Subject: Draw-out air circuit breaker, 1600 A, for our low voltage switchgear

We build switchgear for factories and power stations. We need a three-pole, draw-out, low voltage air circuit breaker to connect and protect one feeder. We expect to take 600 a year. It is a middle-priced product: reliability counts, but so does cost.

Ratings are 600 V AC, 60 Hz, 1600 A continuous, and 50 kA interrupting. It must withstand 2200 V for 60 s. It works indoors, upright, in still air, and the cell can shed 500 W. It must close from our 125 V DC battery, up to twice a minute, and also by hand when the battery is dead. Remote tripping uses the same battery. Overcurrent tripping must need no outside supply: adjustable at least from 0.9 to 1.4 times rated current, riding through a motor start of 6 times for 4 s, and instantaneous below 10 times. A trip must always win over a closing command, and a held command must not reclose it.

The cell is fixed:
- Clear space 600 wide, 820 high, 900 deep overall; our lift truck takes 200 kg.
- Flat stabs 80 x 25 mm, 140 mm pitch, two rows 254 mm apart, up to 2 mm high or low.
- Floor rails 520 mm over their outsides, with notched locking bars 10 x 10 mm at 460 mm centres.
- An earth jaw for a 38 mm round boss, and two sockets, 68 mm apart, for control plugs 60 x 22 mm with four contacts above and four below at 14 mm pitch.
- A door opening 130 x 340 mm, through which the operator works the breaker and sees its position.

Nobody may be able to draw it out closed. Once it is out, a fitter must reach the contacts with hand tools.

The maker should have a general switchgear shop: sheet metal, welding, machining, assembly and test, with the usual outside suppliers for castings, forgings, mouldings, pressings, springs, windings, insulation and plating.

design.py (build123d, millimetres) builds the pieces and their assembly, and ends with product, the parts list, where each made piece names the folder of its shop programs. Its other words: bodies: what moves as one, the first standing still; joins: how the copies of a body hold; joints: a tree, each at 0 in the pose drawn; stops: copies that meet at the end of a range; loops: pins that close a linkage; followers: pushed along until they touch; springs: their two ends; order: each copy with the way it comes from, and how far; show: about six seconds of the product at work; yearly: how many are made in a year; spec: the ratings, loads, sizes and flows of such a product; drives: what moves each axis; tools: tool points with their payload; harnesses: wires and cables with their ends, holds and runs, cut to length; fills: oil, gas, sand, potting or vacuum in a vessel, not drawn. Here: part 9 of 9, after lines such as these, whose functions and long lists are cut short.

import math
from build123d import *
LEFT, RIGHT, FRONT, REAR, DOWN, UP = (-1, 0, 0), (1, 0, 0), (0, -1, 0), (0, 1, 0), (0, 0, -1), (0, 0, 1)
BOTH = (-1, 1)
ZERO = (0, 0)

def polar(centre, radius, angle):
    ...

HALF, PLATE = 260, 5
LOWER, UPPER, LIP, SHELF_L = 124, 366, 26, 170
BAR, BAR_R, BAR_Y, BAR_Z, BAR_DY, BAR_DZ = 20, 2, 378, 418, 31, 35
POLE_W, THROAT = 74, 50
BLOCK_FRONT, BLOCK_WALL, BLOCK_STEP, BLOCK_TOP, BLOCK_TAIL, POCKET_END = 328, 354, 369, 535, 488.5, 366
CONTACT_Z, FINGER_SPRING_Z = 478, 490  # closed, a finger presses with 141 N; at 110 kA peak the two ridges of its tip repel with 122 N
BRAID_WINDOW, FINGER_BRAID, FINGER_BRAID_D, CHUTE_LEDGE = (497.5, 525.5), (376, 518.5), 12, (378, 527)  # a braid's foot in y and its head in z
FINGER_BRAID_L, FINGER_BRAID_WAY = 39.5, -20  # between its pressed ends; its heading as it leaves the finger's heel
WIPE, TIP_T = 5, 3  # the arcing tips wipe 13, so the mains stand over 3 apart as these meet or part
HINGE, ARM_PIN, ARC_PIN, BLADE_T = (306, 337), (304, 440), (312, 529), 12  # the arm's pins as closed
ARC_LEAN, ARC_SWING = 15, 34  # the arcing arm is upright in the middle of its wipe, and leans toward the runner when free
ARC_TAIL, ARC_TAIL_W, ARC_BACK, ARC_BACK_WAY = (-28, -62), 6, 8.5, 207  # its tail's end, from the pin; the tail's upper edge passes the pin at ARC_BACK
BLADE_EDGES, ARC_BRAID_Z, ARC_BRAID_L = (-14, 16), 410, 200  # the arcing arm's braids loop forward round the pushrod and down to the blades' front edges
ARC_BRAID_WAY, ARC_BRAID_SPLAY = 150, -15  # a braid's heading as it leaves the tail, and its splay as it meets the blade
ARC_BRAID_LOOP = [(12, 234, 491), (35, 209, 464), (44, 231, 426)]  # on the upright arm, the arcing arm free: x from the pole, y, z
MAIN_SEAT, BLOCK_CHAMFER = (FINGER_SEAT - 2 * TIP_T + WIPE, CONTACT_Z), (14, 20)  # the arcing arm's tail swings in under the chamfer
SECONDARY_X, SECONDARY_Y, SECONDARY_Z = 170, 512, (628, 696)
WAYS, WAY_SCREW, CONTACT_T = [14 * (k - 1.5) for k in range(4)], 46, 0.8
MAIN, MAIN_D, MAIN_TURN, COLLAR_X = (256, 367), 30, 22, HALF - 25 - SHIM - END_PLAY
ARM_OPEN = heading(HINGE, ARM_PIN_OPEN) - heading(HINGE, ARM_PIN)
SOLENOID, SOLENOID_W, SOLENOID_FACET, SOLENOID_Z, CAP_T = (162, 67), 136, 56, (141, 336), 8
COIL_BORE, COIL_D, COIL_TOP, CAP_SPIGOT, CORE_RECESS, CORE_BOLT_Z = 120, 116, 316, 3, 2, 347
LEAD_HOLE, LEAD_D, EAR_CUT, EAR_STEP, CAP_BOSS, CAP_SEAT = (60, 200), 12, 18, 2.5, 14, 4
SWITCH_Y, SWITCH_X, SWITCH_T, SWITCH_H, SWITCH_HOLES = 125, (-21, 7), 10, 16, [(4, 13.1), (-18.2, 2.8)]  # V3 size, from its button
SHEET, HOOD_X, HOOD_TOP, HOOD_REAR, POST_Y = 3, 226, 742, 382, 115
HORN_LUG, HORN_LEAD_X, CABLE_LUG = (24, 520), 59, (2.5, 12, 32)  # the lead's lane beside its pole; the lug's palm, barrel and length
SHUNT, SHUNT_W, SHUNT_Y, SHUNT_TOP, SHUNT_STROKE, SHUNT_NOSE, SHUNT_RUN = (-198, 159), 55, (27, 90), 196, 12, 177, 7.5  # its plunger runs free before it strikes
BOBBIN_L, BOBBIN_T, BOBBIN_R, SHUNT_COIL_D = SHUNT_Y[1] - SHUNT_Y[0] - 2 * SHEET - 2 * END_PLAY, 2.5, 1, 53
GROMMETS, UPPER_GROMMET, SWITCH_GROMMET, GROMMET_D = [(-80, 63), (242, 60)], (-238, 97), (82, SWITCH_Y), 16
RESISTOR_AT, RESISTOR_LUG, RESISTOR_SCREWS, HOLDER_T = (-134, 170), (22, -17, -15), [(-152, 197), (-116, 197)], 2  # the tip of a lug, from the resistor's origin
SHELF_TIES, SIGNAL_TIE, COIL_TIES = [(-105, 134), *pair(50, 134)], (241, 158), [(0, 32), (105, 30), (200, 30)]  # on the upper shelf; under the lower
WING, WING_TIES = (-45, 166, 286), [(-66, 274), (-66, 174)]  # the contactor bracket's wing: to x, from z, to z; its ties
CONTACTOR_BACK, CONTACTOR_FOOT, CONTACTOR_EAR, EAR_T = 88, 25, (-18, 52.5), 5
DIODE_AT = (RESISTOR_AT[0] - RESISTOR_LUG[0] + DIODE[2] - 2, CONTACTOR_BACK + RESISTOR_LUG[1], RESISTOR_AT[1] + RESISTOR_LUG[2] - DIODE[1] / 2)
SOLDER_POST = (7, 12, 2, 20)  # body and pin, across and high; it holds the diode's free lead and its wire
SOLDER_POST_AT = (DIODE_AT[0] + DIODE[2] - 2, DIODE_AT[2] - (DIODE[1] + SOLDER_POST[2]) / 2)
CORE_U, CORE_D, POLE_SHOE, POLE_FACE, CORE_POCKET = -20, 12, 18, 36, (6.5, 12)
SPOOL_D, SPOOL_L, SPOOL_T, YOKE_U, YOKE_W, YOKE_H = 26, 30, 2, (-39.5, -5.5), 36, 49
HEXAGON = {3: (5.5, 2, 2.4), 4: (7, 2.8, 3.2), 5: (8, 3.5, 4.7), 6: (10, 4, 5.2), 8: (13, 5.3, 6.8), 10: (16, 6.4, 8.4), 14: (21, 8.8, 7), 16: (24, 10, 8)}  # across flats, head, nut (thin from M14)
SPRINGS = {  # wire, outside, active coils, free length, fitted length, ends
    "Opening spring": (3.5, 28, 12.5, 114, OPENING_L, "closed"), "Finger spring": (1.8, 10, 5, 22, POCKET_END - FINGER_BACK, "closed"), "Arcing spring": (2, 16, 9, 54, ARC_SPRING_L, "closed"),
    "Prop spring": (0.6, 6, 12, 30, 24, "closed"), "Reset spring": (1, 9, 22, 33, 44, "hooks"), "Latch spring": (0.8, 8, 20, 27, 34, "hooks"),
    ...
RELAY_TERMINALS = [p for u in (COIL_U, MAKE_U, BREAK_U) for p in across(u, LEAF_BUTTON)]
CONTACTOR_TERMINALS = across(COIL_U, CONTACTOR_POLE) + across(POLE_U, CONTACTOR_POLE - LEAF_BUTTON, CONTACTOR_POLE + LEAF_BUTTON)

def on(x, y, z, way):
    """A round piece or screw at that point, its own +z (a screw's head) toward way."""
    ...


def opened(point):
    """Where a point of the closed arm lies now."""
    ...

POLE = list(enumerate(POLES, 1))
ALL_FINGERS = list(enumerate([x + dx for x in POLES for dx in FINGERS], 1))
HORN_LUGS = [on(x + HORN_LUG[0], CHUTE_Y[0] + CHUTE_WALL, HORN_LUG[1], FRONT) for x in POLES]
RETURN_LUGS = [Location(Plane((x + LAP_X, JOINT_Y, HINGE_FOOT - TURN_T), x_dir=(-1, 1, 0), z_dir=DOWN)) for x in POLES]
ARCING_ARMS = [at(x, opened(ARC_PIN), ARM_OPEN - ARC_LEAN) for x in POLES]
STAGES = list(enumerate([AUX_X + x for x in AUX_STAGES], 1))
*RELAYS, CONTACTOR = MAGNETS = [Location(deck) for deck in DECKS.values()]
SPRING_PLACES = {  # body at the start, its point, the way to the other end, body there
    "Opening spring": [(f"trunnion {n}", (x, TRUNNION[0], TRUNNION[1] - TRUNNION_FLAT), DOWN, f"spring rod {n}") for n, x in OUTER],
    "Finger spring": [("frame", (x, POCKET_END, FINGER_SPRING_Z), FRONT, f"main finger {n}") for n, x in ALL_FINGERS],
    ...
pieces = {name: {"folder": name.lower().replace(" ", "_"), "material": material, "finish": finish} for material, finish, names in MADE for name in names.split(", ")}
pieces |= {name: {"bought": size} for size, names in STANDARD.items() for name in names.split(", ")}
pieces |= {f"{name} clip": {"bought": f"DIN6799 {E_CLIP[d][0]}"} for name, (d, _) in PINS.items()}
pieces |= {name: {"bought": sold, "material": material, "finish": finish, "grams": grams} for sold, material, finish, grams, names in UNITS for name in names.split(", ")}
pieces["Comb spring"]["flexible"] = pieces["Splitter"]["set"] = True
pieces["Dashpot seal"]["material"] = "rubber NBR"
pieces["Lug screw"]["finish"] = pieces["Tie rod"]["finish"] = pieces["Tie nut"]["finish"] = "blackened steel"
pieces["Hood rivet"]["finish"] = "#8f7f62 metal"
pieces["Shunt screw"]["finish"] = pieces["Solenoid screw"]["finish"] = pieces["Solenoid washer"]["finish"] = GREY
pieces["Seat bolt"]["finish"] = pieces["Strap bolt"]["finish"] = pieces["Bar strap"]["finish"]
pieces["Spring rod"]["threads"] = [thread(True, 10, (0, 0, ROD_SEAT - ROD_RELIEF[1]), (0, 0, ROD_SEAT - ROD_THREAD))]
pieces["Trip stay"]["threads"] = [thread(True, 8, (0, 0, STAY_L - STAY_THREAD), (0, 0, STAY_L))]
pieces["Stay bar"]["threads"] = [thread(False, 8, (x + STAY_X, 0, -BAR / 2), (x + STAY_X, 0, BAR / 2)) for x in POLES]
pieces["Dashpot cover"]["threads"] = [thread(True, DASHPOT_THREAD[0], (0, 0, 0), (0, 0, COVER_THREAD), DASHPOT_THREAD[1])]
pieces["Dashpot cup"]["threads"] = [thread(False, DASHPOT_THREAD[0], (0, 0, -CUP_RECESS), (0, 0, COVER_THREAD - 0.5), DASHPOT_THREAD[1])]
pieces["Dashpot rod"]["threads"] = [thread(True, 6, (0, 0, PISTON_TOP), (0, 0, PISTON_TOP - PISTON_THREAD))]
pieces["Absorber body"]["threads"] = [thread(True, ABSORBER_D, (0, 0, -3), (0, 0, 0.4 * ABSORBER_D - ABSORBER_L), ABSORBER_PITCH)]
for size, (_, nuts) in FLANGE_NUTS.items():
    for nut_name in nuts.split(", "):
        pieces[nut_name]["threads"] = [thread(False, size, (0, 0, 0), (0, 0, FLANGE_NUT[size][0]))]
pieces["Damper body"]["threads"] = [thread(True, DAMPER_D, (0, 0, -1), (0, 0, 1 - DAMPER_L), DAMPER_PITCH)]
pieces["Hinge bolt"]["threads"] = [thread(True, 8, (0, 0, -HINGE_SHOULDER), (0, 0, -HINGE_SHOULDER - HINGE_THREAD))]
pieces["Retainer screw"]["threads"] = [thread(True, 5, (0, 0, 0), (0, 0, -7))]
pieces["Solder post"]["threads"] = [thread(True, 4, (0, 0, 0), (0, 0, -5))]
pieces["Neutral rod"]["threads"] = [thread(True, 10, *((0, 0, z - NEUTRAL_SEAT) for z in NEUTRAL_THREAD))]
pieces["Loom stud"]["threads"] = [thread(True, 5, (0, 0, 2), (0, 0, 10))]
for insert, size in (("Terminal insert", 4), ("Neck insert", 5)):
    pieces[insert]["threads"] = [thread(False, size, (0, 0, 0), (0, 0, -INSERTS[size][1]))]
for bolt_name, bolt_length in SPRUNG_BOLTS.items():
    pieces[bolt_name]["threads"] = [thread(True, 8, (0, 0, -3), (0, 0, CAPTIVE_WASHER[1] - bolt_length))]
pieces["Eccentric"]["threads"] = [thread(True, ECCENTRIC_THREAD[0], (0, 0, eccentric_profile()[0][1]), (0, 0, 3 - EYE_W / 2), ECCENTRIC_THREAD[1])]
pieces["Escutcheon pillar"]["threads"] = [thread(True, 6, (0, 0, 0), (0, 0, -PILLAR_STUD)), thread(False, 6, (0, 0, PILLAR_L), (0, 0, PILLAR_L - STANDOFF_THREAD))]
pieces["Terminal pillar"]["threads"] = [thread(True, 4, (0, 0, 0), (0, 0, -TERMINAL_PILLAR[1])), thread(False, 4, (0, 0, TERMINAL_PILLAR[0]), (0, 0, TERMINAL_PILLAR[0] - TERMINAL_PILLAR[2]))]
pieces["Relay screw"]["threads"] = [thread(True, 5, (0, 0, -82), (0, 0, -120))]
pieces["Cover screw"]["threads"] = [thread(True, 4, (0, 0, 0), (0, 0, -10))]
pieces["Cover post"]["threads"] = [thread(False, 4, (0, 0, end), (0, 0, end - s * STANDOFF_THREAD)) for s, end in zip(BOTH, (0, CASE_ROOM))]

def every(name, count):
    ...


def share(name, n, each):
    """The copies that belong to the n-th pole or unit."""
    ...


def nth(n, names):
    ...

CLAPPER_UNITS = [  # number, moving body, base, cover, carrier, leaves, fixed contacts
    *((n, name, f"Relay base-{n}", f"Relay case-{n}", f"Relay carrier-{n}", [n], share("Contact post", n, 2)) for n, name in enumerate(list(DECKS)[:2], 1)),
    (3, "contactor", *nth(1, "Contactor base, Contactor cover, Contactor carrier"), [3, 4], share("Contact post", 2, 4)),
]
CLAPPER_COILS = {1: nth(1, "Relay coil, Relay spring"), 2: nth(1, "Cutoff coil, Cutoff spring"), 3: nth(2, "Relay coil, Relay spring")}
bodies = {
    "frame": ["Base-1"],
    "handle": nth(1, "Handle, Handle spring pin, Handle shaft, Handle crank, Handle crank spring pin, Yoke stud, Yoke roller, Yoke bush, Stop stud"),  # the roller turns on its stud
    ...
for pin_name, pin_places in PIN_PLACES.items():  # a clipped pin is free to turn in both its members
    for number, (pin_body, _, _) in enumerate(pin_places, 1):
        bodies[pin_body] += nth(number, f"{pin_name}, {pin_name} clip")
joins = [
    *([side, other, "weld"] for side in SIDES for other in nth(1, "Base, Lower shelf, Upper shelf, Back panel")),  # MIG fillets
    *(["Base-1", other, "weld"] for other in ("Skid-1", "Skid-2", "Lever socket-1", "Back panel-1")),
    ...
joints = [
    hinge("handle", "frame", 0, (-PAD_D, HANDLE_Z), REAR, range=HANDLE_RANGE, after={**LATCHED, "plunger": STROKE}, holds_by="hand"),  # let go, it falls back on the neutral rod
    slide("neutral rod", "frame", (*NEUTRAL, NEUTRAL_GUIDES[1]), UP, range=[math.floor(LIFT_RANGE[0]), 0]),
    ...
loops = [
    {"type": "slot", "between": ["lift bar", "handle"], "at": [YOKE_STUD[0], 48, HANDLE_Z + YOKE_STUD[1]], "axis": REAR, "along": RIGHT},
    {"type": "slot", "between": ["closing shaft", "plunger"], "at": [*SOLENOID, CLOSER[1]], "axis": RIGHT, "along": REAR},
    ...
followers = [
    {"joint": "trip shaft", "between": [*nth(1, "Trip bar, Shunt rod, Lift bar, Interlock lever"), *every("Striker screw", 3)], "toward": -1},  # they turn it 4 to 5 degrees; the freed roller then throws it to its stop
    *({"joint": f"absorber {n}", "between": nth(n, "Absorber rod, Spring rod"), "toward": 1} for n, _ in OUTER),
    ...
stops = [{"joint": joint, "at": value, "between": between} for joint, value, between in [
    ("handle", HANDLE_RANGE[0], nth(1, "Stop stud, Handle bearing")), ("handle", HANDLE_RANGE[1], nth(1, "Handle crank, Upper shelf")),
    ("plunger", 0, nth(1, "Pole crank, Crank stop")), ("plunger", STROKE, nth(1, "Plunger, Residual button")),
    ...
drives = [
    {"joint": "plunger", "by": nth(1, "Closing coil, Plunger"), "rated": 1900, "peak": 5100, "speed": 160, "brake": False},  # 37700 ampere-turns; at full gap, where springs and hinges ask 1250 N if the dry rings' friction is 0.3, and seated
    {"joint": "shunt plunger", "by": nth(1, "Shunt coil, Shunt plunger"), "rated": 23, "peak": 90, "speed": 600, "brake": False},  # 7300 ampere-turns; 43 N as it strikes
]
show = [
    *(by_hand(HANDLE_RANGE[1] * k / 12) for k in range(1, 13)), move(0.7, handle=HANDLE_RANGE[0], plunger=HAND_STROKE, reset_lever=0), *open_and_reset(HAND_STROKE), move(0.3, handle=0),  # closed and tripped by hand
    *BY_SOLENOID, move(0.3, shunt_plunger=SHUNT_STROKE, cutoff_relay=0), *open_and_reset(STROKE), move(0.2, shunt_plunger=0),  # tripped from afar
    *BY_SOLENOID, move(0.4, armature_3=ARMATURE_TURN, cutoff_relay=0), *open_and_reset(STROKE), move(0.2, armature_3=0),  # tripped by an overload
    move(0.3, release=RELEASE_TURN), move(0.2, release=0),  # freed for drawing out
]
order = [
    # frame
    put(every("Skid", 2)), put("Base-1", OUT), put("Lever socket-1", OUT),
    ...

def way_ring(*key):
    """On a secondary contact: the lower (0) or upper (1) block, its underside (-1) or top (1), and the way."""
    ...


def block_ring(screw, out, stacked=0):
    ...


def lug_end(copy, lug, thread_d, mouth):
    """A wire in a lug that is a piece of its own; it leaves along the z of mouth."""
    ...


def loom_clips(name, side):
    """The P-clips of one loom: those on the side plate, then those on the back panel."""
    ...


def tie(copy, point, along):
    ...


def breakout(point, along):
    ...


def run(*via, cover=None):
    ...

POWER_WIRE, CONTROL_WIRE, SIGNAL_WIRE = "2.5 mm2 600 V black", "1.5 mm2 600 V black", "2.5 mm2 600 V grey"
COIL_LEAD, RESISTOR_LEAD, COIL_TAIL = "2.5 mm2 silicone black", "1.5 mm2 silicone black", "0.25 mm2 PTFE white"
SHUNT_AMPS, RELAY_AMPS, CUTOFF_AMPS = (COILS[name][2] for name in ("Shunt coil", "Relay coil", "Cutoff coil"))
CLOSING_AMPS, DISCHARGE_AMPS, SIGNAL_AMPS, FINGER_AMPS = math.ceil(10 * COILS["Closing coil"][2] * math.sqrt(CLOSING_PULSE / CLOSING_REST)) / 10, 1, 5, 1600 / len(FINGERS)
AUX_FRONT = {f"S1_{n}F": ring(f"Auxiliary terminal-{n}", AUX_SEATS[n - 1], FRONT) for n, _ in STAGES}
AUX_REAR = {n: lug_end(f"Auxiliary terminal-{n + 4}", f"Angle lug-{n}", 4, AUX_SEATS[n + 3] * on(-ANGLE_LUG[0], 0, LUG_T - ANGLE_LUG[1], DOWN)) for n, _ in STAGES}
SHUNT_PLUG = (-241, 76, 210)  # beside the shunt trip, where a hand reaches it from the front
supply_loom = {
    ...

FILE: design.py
    "runs": [
        *(run(f"X1_{n}", length, "block") for n, length in enumerate((47, 53, 62), 1)),
        run("block", 92, (118, 496, 676), (100, 475, 683), "top", 272, (45, 462, 684), (-10, 445, 679), (-100, 442, 668), (-150, 446, 660), "clip5",
            145, (-176, 449, 587), (-220, 446, 556), (-245, 446, 539), "clip3", 160, "clip4", 191, (-228, 441, 335), (-236, 415, 325), (-248, 355, 325), (-248, 315, 311), "clip2",
            157, "clip1", 40, "left", cover="sleeve"),
        run("left", 70, (-230, 62, 328), (-225, 65, 307), "contactor", cover="ties"),
        run("contactor", 30, "K3_1"), run("contactor", 29, "K3_1b"), run("contactor", 66, (-180, 77, 285), (-162, 77, 279), "K3_3"),
        run("contactor", 49, (-183, 73, 287), "K3_A1"), run("contactor", 72, (-182, 83, 287), (-165, 83, 275), "K3_A2"),
        run("left", 66, (-246, 78, 298), "trip", 45, "X4", cover="ties"),
        run("left", 102, (*UPPER_GROMMET, 355), (*UPPER_GROMMET, 375), (-228, 95, 396), "lower", 47, (-212, 86, 418), "upper", cover="ties"),
        run("lower", 35, "K1_A1"), run("lower", 31, "K1_A2"), run("lower", 60, (-175, 80, 374), "K1_14"), run("lower", 60, (-185, 91, 408), (-168, 86, 417), "K1_13"),
        run("upper", 43, "K1_A2b"), run("upper", 26, "K2_A2"), run("upper", 31, "K2_A1"), run("upper", 49, (-172, 82, 427), "K2_13"), run("upper", 69, (-178, 88, 426), (-155, 83, 422), "K2_21"),
        run("upper", 73, (-185, 82, 459), (-160, 80, 465), "K2_22"),
        run("lower", 124, (-185, 99, 385), (-170, 108, 373), (-150, 128, 371), "shelf1", 55, "shelf2", 100, "shelf3", cover="sleeve"), {"via": ["shelf3", 23, "right"], "cover": "sleeve"},
        run("right", 318, (*SWITCH_GROMMET, 366), (*SWITCH_GROMMET, 240), (*SWITCH_GROMMET, 120), (100, SWITCH_Y, 106), "S2", cover="ties"),
        run("right", 56, (95, 120, 378), "stages", cover="ties"), run("stages", 34, "S1_1R"), run("stages", 54, (150, 105, 370), "S1_2R"),
        run("K3_2", 122, (-140, 78, 314), (-100, 78, 314), (-70, 82, 305), "wing"), run("K3_4", 76, (-100, 78, 304), (-72, 82, 298), "wing"), run("wing", 45, "X3_1"), run("wing", 40, "X3_2"),
    ],
    "wires": [
        ["+125V", "X1_3.1", "K3_1.1", POWER_WIRE, CLOSING_AMPS], ["0V", "X1_2.1", "K3_3.1", POWER_WIRE, CLOSING_AMPS], ["CLOSE", "X1_1.1", "K2_21.1", POWER_WIRE, RELAY_AMPS + CUTOFF_AMPS],
        ["+125V", "K3_1b.1", "K1_13.1", CONTROL_WIRE, RELAY_AMPS], ["PULSE", "K1_14.1", "K3_A1.1", CONTROL_WIRE, RELAY_AMPS],
        ["0V", "K3_A2.1", "K1_A2.1", CONTROL_WIRE, RELAY_AMPS + CUTOFF_AMPS], ["0V", "K1_A2b.1", "K2_A2.1", CONTROL_WIRE, CUTOFF_AMPS], ["PERMIT", "K2_22.1", "K1_A1.1", CONTROL_WIRE, RELAY_AMPS],
        ["CLOSE", "K2_13.1", "S2.1", CONTROL_WIRE, CUTOFF_AMPS], ["CUTOFF", "S2.2", "K2_A1.1", CONTROL_WIRE, CUTOFF_AMPS],
        ["COIL_P", "K3_2.1", "X3_2.1", POWER_WIRE, CLOSING_AMPS], ["COIL_N", "K3_4.1", "X3_1.1", POWER_WIRE, CLOSING_AMPS],
        ["SHUNT_P", "S1_1R.1", "X4.1", CONTROL_WIRE, SHUNT_AMPS], ["SHUNT_N", "S1_2R.1", "X4.2", CONTROL_WIRE, SHUNT_AMPS],
    ],
}
signal_loom = {
    "name": "Signal loom", "after": "Lug screw-8",
    "ends": {**AUX_FRONT, "S1_3R": AUX_REAR[3], "S1_4R": AUX_REAR[4], **{f"X2_{way + 1}": way_ring(1, 1, way) for way in range(4)}, **{f"X2_{way + 5}": way_ring(1, -1, way) for way in (2, 3)}},
    "holds": {
        **loom_clips("Signal loom clip", 1), "shelf": tie("Upper shelf-1", (*SIGNAL_TIE, UPPER + 7), (0, 8, 1)),
        "front": breakout((226, 36, 373), RIGHT), "rear": breakout((242, 122, 373), REAR), "block": breakout((228, 482, 688), (-1, 2, 1)),
    },
    "runs": [
        *(run(f"S1_{n}F", length, (x + 2, 33, 388), (x + 12, 34 + n / 2, 370 + n), "front") for (n, x), length in zip(STAGES, (106, 86, 67, 48))),
        run("front", 99, (246, 50, 373), (247, 90, 373), "rear", 36, "shelf", cover="ties"),
        *(run(f"S1_{n}R", length, (x + 14, 105, 372), (232, 108, 372), "rear") for (n, x), length in zip(STAGES[2:], (76, 57))),
        run("shelf", 159, (242, 190, 377), (245, 212, 337), (247, 240, 313), "clip1", 190, (247, 315, 311), (247, 355, 326), (236, 415, 325), (228, 440, 335), "clip3",
            160, "clip2", 81, (242, 447, 555), "clip4", 40, "clip5", cover="grey sleeve"),
        run("clip5", 73, (241, 450, 664), "block", cover="ties"),
        *(run("block", length, (214, 502 + 3 * way, 704), (SECONDARY_X + x + 12, 518 + 4 * way, 710), f"X2_{way + 1}") for way, (x, length) in enumerate(zip(WAYS, (119, 105, 92, 83)))),
        *(run("block", length, (216, 496 + 4 * way, 686), (SECONDARY_X + WAYS[way] + 10, 512 + 4 * way, 679), f"X2_{way + 5}") for way, length in ((2, 93), (3, 83))),
    ],
    "wires": [
        ["TRIP_P", "X2_4.1", "S1_1F.1", SIGNAL_WIRE, SHUNT_AMPS], ["TRIP_N", "X2_3.1", "S1_2F.1", SIGNAL_WIRE, SHUNT_AMPS],
        ["CLOSED_IN", "X2_2.1", "S1_3F.1", SIGNAL_WIRE, SIGNAL_AMPS], ["CLOSED_OUT", "S1_3R.1", "X2_8.1", SIGNAL_WIRE, SIGNAL_AMPS],
        ["OPEN_IN", "X2_1.1", "S1_4F.1", SIGNAL_WIRE, SIGNAL_AMPS], ["OPEN_OUT", "S1_4R.1", "X2_7.1", SIGNAL_WIRE, SIGNAL_AMPS],
    ],
}
closing_leads = {
    "name": "Closing coil leads", "after": "Terminal block screw-2",
    "ends": {"Y1": {"on": "Closing coil-1", "by": "lead", "at": (SOLENOID[0] + COIL_D / 2, *LEAD_HOLE), "out": RIGHT, "row": REAR, "pitch": 4}, "X3_1": block_ring(0, DOWN), "X3_2": block_ring(1, DOWN)},
    "holds": {**{f"shelf{n}": tie("Lower shelf-1", (*p, LOWER - PLATE - 3.8), RIGHT) for n, p in enumerate(COIL_TIES, 1)},
              "wing": tie("Contactor bracket-1", (WING_TIES[1][0], CONTACTOR_BACK - 3.8, WING_TIES[1][1]), UP)},
    "runs": [
        run("Y1", 170, (232, 60, 200), (249, 60, 180), (*GROMMETS[1], 135), (*GROMMETS[1], 112), (236, 42, 98), (218, 31, 110), "shelf3", 95, "shelf2", 108, (50, 19, 114), "shelf1",
            183, (-50, 19, 112), (-76, 36, 98), (*GROMMETS[0], 112), (*GROMMETS[0], 130), "wing", cover="sleeve"),
        run("wing", 37, "X3_1"), run("wing", 31, "X3_2"),
    ],
    "wires": [["COIL_P", "X3_2.1", "Y1.1", COIL_LEAD, CLOSING_AMPS], ["COIL_N", "X3_1.1", "Y1.2", COIL_LEAD, CLOSING_AMPS]],
}
discharge_leads = {
    "name": "Discharge leads", "after": "Terminal block screw-2",
    "ends": {"R1": {"on": "Resistor-1", "by": "solder", "at": (RESISTOR_AT[0] + RESISTOR_LUG[0], DIODE_AT[1], RESISTOR_AT[1] + RESISTOR_LUG[2]), "out": (0.8, 0, -0.6)},
             "V1": {"on": "Solder post-1", "by": "solder", "at": (SOLDER_POST_AT[0], DIODE_AT[1], SOLDER_POST_AT[1] - SOLDER_POST[2] / 2), "out": (0.8, 0, -0.6)},
             **{f"X3_{n + 1}": block_ring(n, (0, -1, -2), 1) for n in (0, 1)}},
    "holds": {"low": breakout((-89, 65, 152), (2, -1, 1)), "high": breakout((-78, 62, 178), UP)},
    "runs": [run("R1", 25, "low"), run("V1", 46, (-110, 68, 143), "low"), run("low", 31, "high", cover="ties"), run("high", 28, "X3_1"), run("high", 32, "X3_2")],
    "wires": [["COIL_P", "X3_2.1", "V1.1", RESISTOR_LEAD, DISCHARGE_AMPS], ["COIL_N", "X3_1.1", "R1.1", RESISTOR_LEAD, DISCHARGE_AMPS]],
}
shunt_leads = {
    "name": "Shunt coil leads", "after": "Shunt screw-2",
    "ends": {"Y2": {"on": "Shunt coil-1", "by": "lead", "at": (SHUNT[0] - SHUNT_COIL_D / 2, SHUNT_PLUG[1], SHUNT[1]), "out": LEFT, "row": REAR, "pitch": 3.2},
             "X4": {"by": "Mega-Fit 2", "at": SHUNT_PLUG, "out": DOWN, "row": RIGHT, "mates": "Supply loom.X4"}},
    "runs": [run("Y2", 47, "X4", cover="ties")],
    "wires": [["SHUNT_P", "X4.1", "Y2.1", CONTROL_WIRE, SHUNT_AMPS], ["SHUNT_N", "X4.2", "Y2.2", CONTROL_WIRE, SHUNT_AMPS]],
}


def coil_tails(n, name):
    """A relay coil's own two leads leave by the yoke's open side, and are soldered to the nuts of its terminals."""
    deck, ends, (flats, *_) = MAGNETS[n - 1], {}, HEXAGON[4]
    for k, (u, w) in enumerate((CONTACTOR_TERMINALS if name == "contactor" else RELAY_TERMINALS)[:2], 1):
        start, end = deck * on(*polar((CORE_U, 0), SPOOL_D / 2, math.copysign(40, w)), 14, RIGHT), deck * on(u - flats / 2, w, 3, (-0.6, 0, 0.8))
        ends[f"coil{k}"] = {"on": CLAPPER_COILS[n][0], "by": "lead", "at": start.position, "out": start.z_axis.direction}
        ends[f"nut{k}"] = {"on": f"Coil terminal nut-{2 * n - 2 + k}", "by": "solder", "at": end.position, "out": end.z_axis.direction}
    return {"name": f"Coil tails, {name}", "after": f"Cover post screw-{n}", "ends": ends, "runs": [run(f"coil{k}", 16, f"nut{k}") for k in (1, 2)],
            "wires": [[net, f"nut{k}.1", f"coil{k}.1", COIL_TAIL, (RELAY_AMPS, CUTOFF_AMPS, RELAY_AMPS)[n - 1]] for k, net in enumerate((("PERMIT", "0V"), ("0V", "CUTOFF"), ("0V", "PULSE"))[n - 1], 1)]}


def finger_braids(n):
    """Bare braids of 70 mm2 with pressed ends, resistance-brazed so that springs and pins stay cool.
    Each has 10 micro-ohms: 1.6 W, led off at both ends, and 0.27 V at a fault's peak, too little to weld the finger's pin."""
    foot, head = FINGER_BRAID
    fingers = ALL_FINGERS[4 * n - 4:4 * n]
    return {"name": f"Finger braids {n}", "after": f"Finger pin clip-{n}",
            "ends": {**{f"finger{k}": {"on": f"Main finger-{k}", "by": "weld", "at": (x, BLOCK_WALL - 0.4, head), "out": (0, *polar(ZERO, 1, FINGER_BRAID_WAY))} for k, x in fingers},
                     **{f"block{k}": {"on": f"Fixed block-{n}", "by": "weld", "at": (x, foot, BLOCK_TAIL), "out": UP} for k, x in fingers}},
            "runs": [[f"finger{k}", FINGER_BRAID_L, f"block{k}"] for k, _ in fingers],
            "wires": [[f"L{n}", f"block{k}.1", f"finger{k}.1", "70 mm2 bare flex braid brown", FINGER_AMPS] for k, _ in fingers]}


def arcing_braids(n, x):
    """Two free loops in silicone-glass sleeves, from the tail's flanks round the pushrod and down to the blades' front edges. They carry only the arc, 50 kA for 15 ms."""
    ends, runs = {}, []
    for k, side in enumerate(BOTH, 1):
        ends[f"tail{k}"] = {"on": f"Arcing arm-{n}", "by": "weld", "at": (ARCING_ARMS[n - 1] * Pos(side * 5, *ARC_TAIL)).position, "out": (0, *polar(ZERO, 1, ARC_BRAID_WAY - ARC_LEAN + ARM_OPEN))}
        ends[f"blade{k}"] = {"on": f"Blade-{2 * n - 2 + k}", "by": "weld", "at": (x + side * (THROAT + BLADE_T) / 2, *opened((HINGE[0] + BLADE_EDGES[0], ARC_BRAID_Z))),
                             "out": (-side * math.tan(math.radians(ARC_BRAID_SPLAY)), *polar(ZERO, -1, ARM_OPEN))}
        runs.append([f"tail{k}", ARC_BRAID_L, *((x + side * u, *opened((y, z))) for u, y, z in ARC_BRAID_LOOP), f"blade{k}"])
    return {"name": f"Arcing braids {n}", "after": f"Arcing stop-{n}", "ends": ends, "runs": runs, "wires": [[f"T{n}", f"tail{k}.1", f"blade{k}.1", "25 mm2 silicone brown", 0] for k in (1, 2)]}


def horn_lead(n, x):
    """From the hinge block's joint, outside the blades and over the main shaft, to the arc horn. It carries only the arc, and is lashed to the pole bar with glass tape."""
    mouth, lane = on(-CABLE_LUG[2], 0, CABLE_LUG[1] / 2, LEFT), x + HORN_LEAD_X
    return {"name": f"Horn lead {n}", "after": share("Joint bolt", 5, 3)[n - 1],
            "ends": {"joint": lug_end(f"Series turn-{n}", f"Return lug-{n}", 10, RETURN_LUGS[n - 1] * mouth),
                     "horn": lug_end(f"Arc horn-{n}", f"Horn lug-{n}", 8, HORN_LUGS[n - 1] * mouth) | {"after": f"Horn lug nut-{n}"}},
            "holds": {"bar": {"by": "tape", "on": "Pole bar-1", "at": (lane, *polar((BAR_Y - BAR_DY, BAR_Z - BAR_DZ), 18.5, 225)), "along": (0, -1, 1)}},
            "runs": [["joint", 70, "bar"], run("bar", 262, (lane, 295, 402), (lane, 250, 414), (lane, 180, 422), (x + 40, 142, 450), "horn")],
            "wires": [[f"T{n}", "joint.1", "horn.1", "35 mm2 silicone black", 0]]}


harnesses = [
    supply_loom, signal_loom, closing_leads, discharge_leads, shunt_leads, *(coil_tails(n, name) for n, name, *_ in CLAPPER_UNITS),
    *(harness for n, x in POLE for harness in (finger_braids(n), arcing_braids(n, x), horn_lead(n, x))),
]

product = {
    "name": "Three-pole draw-out air circuit breaker, 1600 A",
    "yearly": 600,
    "pieces": pieces, "bodies": bodies, "joins": joins, "joints": joints, "loops": loops, "followers": followers, "stops": stops, "drives": drives,
    "springs": [{"copy": f"{name}-{n}", "from": [first, point], "to": [second, [p + w * SPRINGS[name][4] for p, w in zip(point, way)]]}
                for name, places in SPRING_PLACES.items() for n, (first, point, way, second) in enumerate(places, 1) if first != second],
    "tools": [{"on": f"Main tip-{n}", "at": [x, *opened((MAIN_SEAT[0] + TIP_T, CONTACT_Z))], "payload_kg": 0} for n, x in POLE],  # the contacts do the work; they carry nothing
    "fills": [{"in": cup, "of": "silicone oil", "litres": 0.0125} for cup in every("Dashpot cup", 3)],  # 10000 mm2/s, to half way up the well
    "harnesses": harnesses, "order": order, "show": show,
    "spec": {
        "size": [2 * HALF, 780, HOOD_TOP],
        "grams": 173000,
        "volts": 600, "amps": 1600, "hz": 60, "ka": 50, "watts_lost": 350, "cooling": "AN", "ip": 0,  # IP00: the cell is its enclosure
        "swap": {"pull": FRONT, "grip": "Upper shelf-1", "release": "release", "live": False, "tools": True},
        "mates": [*([stud, "flat stab 80 x 25"] for stud in every("Stud", 6)), *([name, "cell control contacts"] for name in every("Secondary block", 2)),
                  ["Earth contact-1", "cell earth jaw"], *([skid, "cell floor track"] for skid in every("Skid", 2)),
                  *([lever, "cell locking bar 10 x 10"] for lever in nth(1, "Release lever, Interlock lever"))],
        "work": [{"drive": "plunger", "by": "motor", "out": "main shaft", "travel": MAIN_TURN, "newtons": 140000, "rated": 3250},
                 {"drive": "shunt plunger", "by": "motor", "out": "trip shaft", "travel": 4, "newtons": 800, "rated": 43}],
    },
}
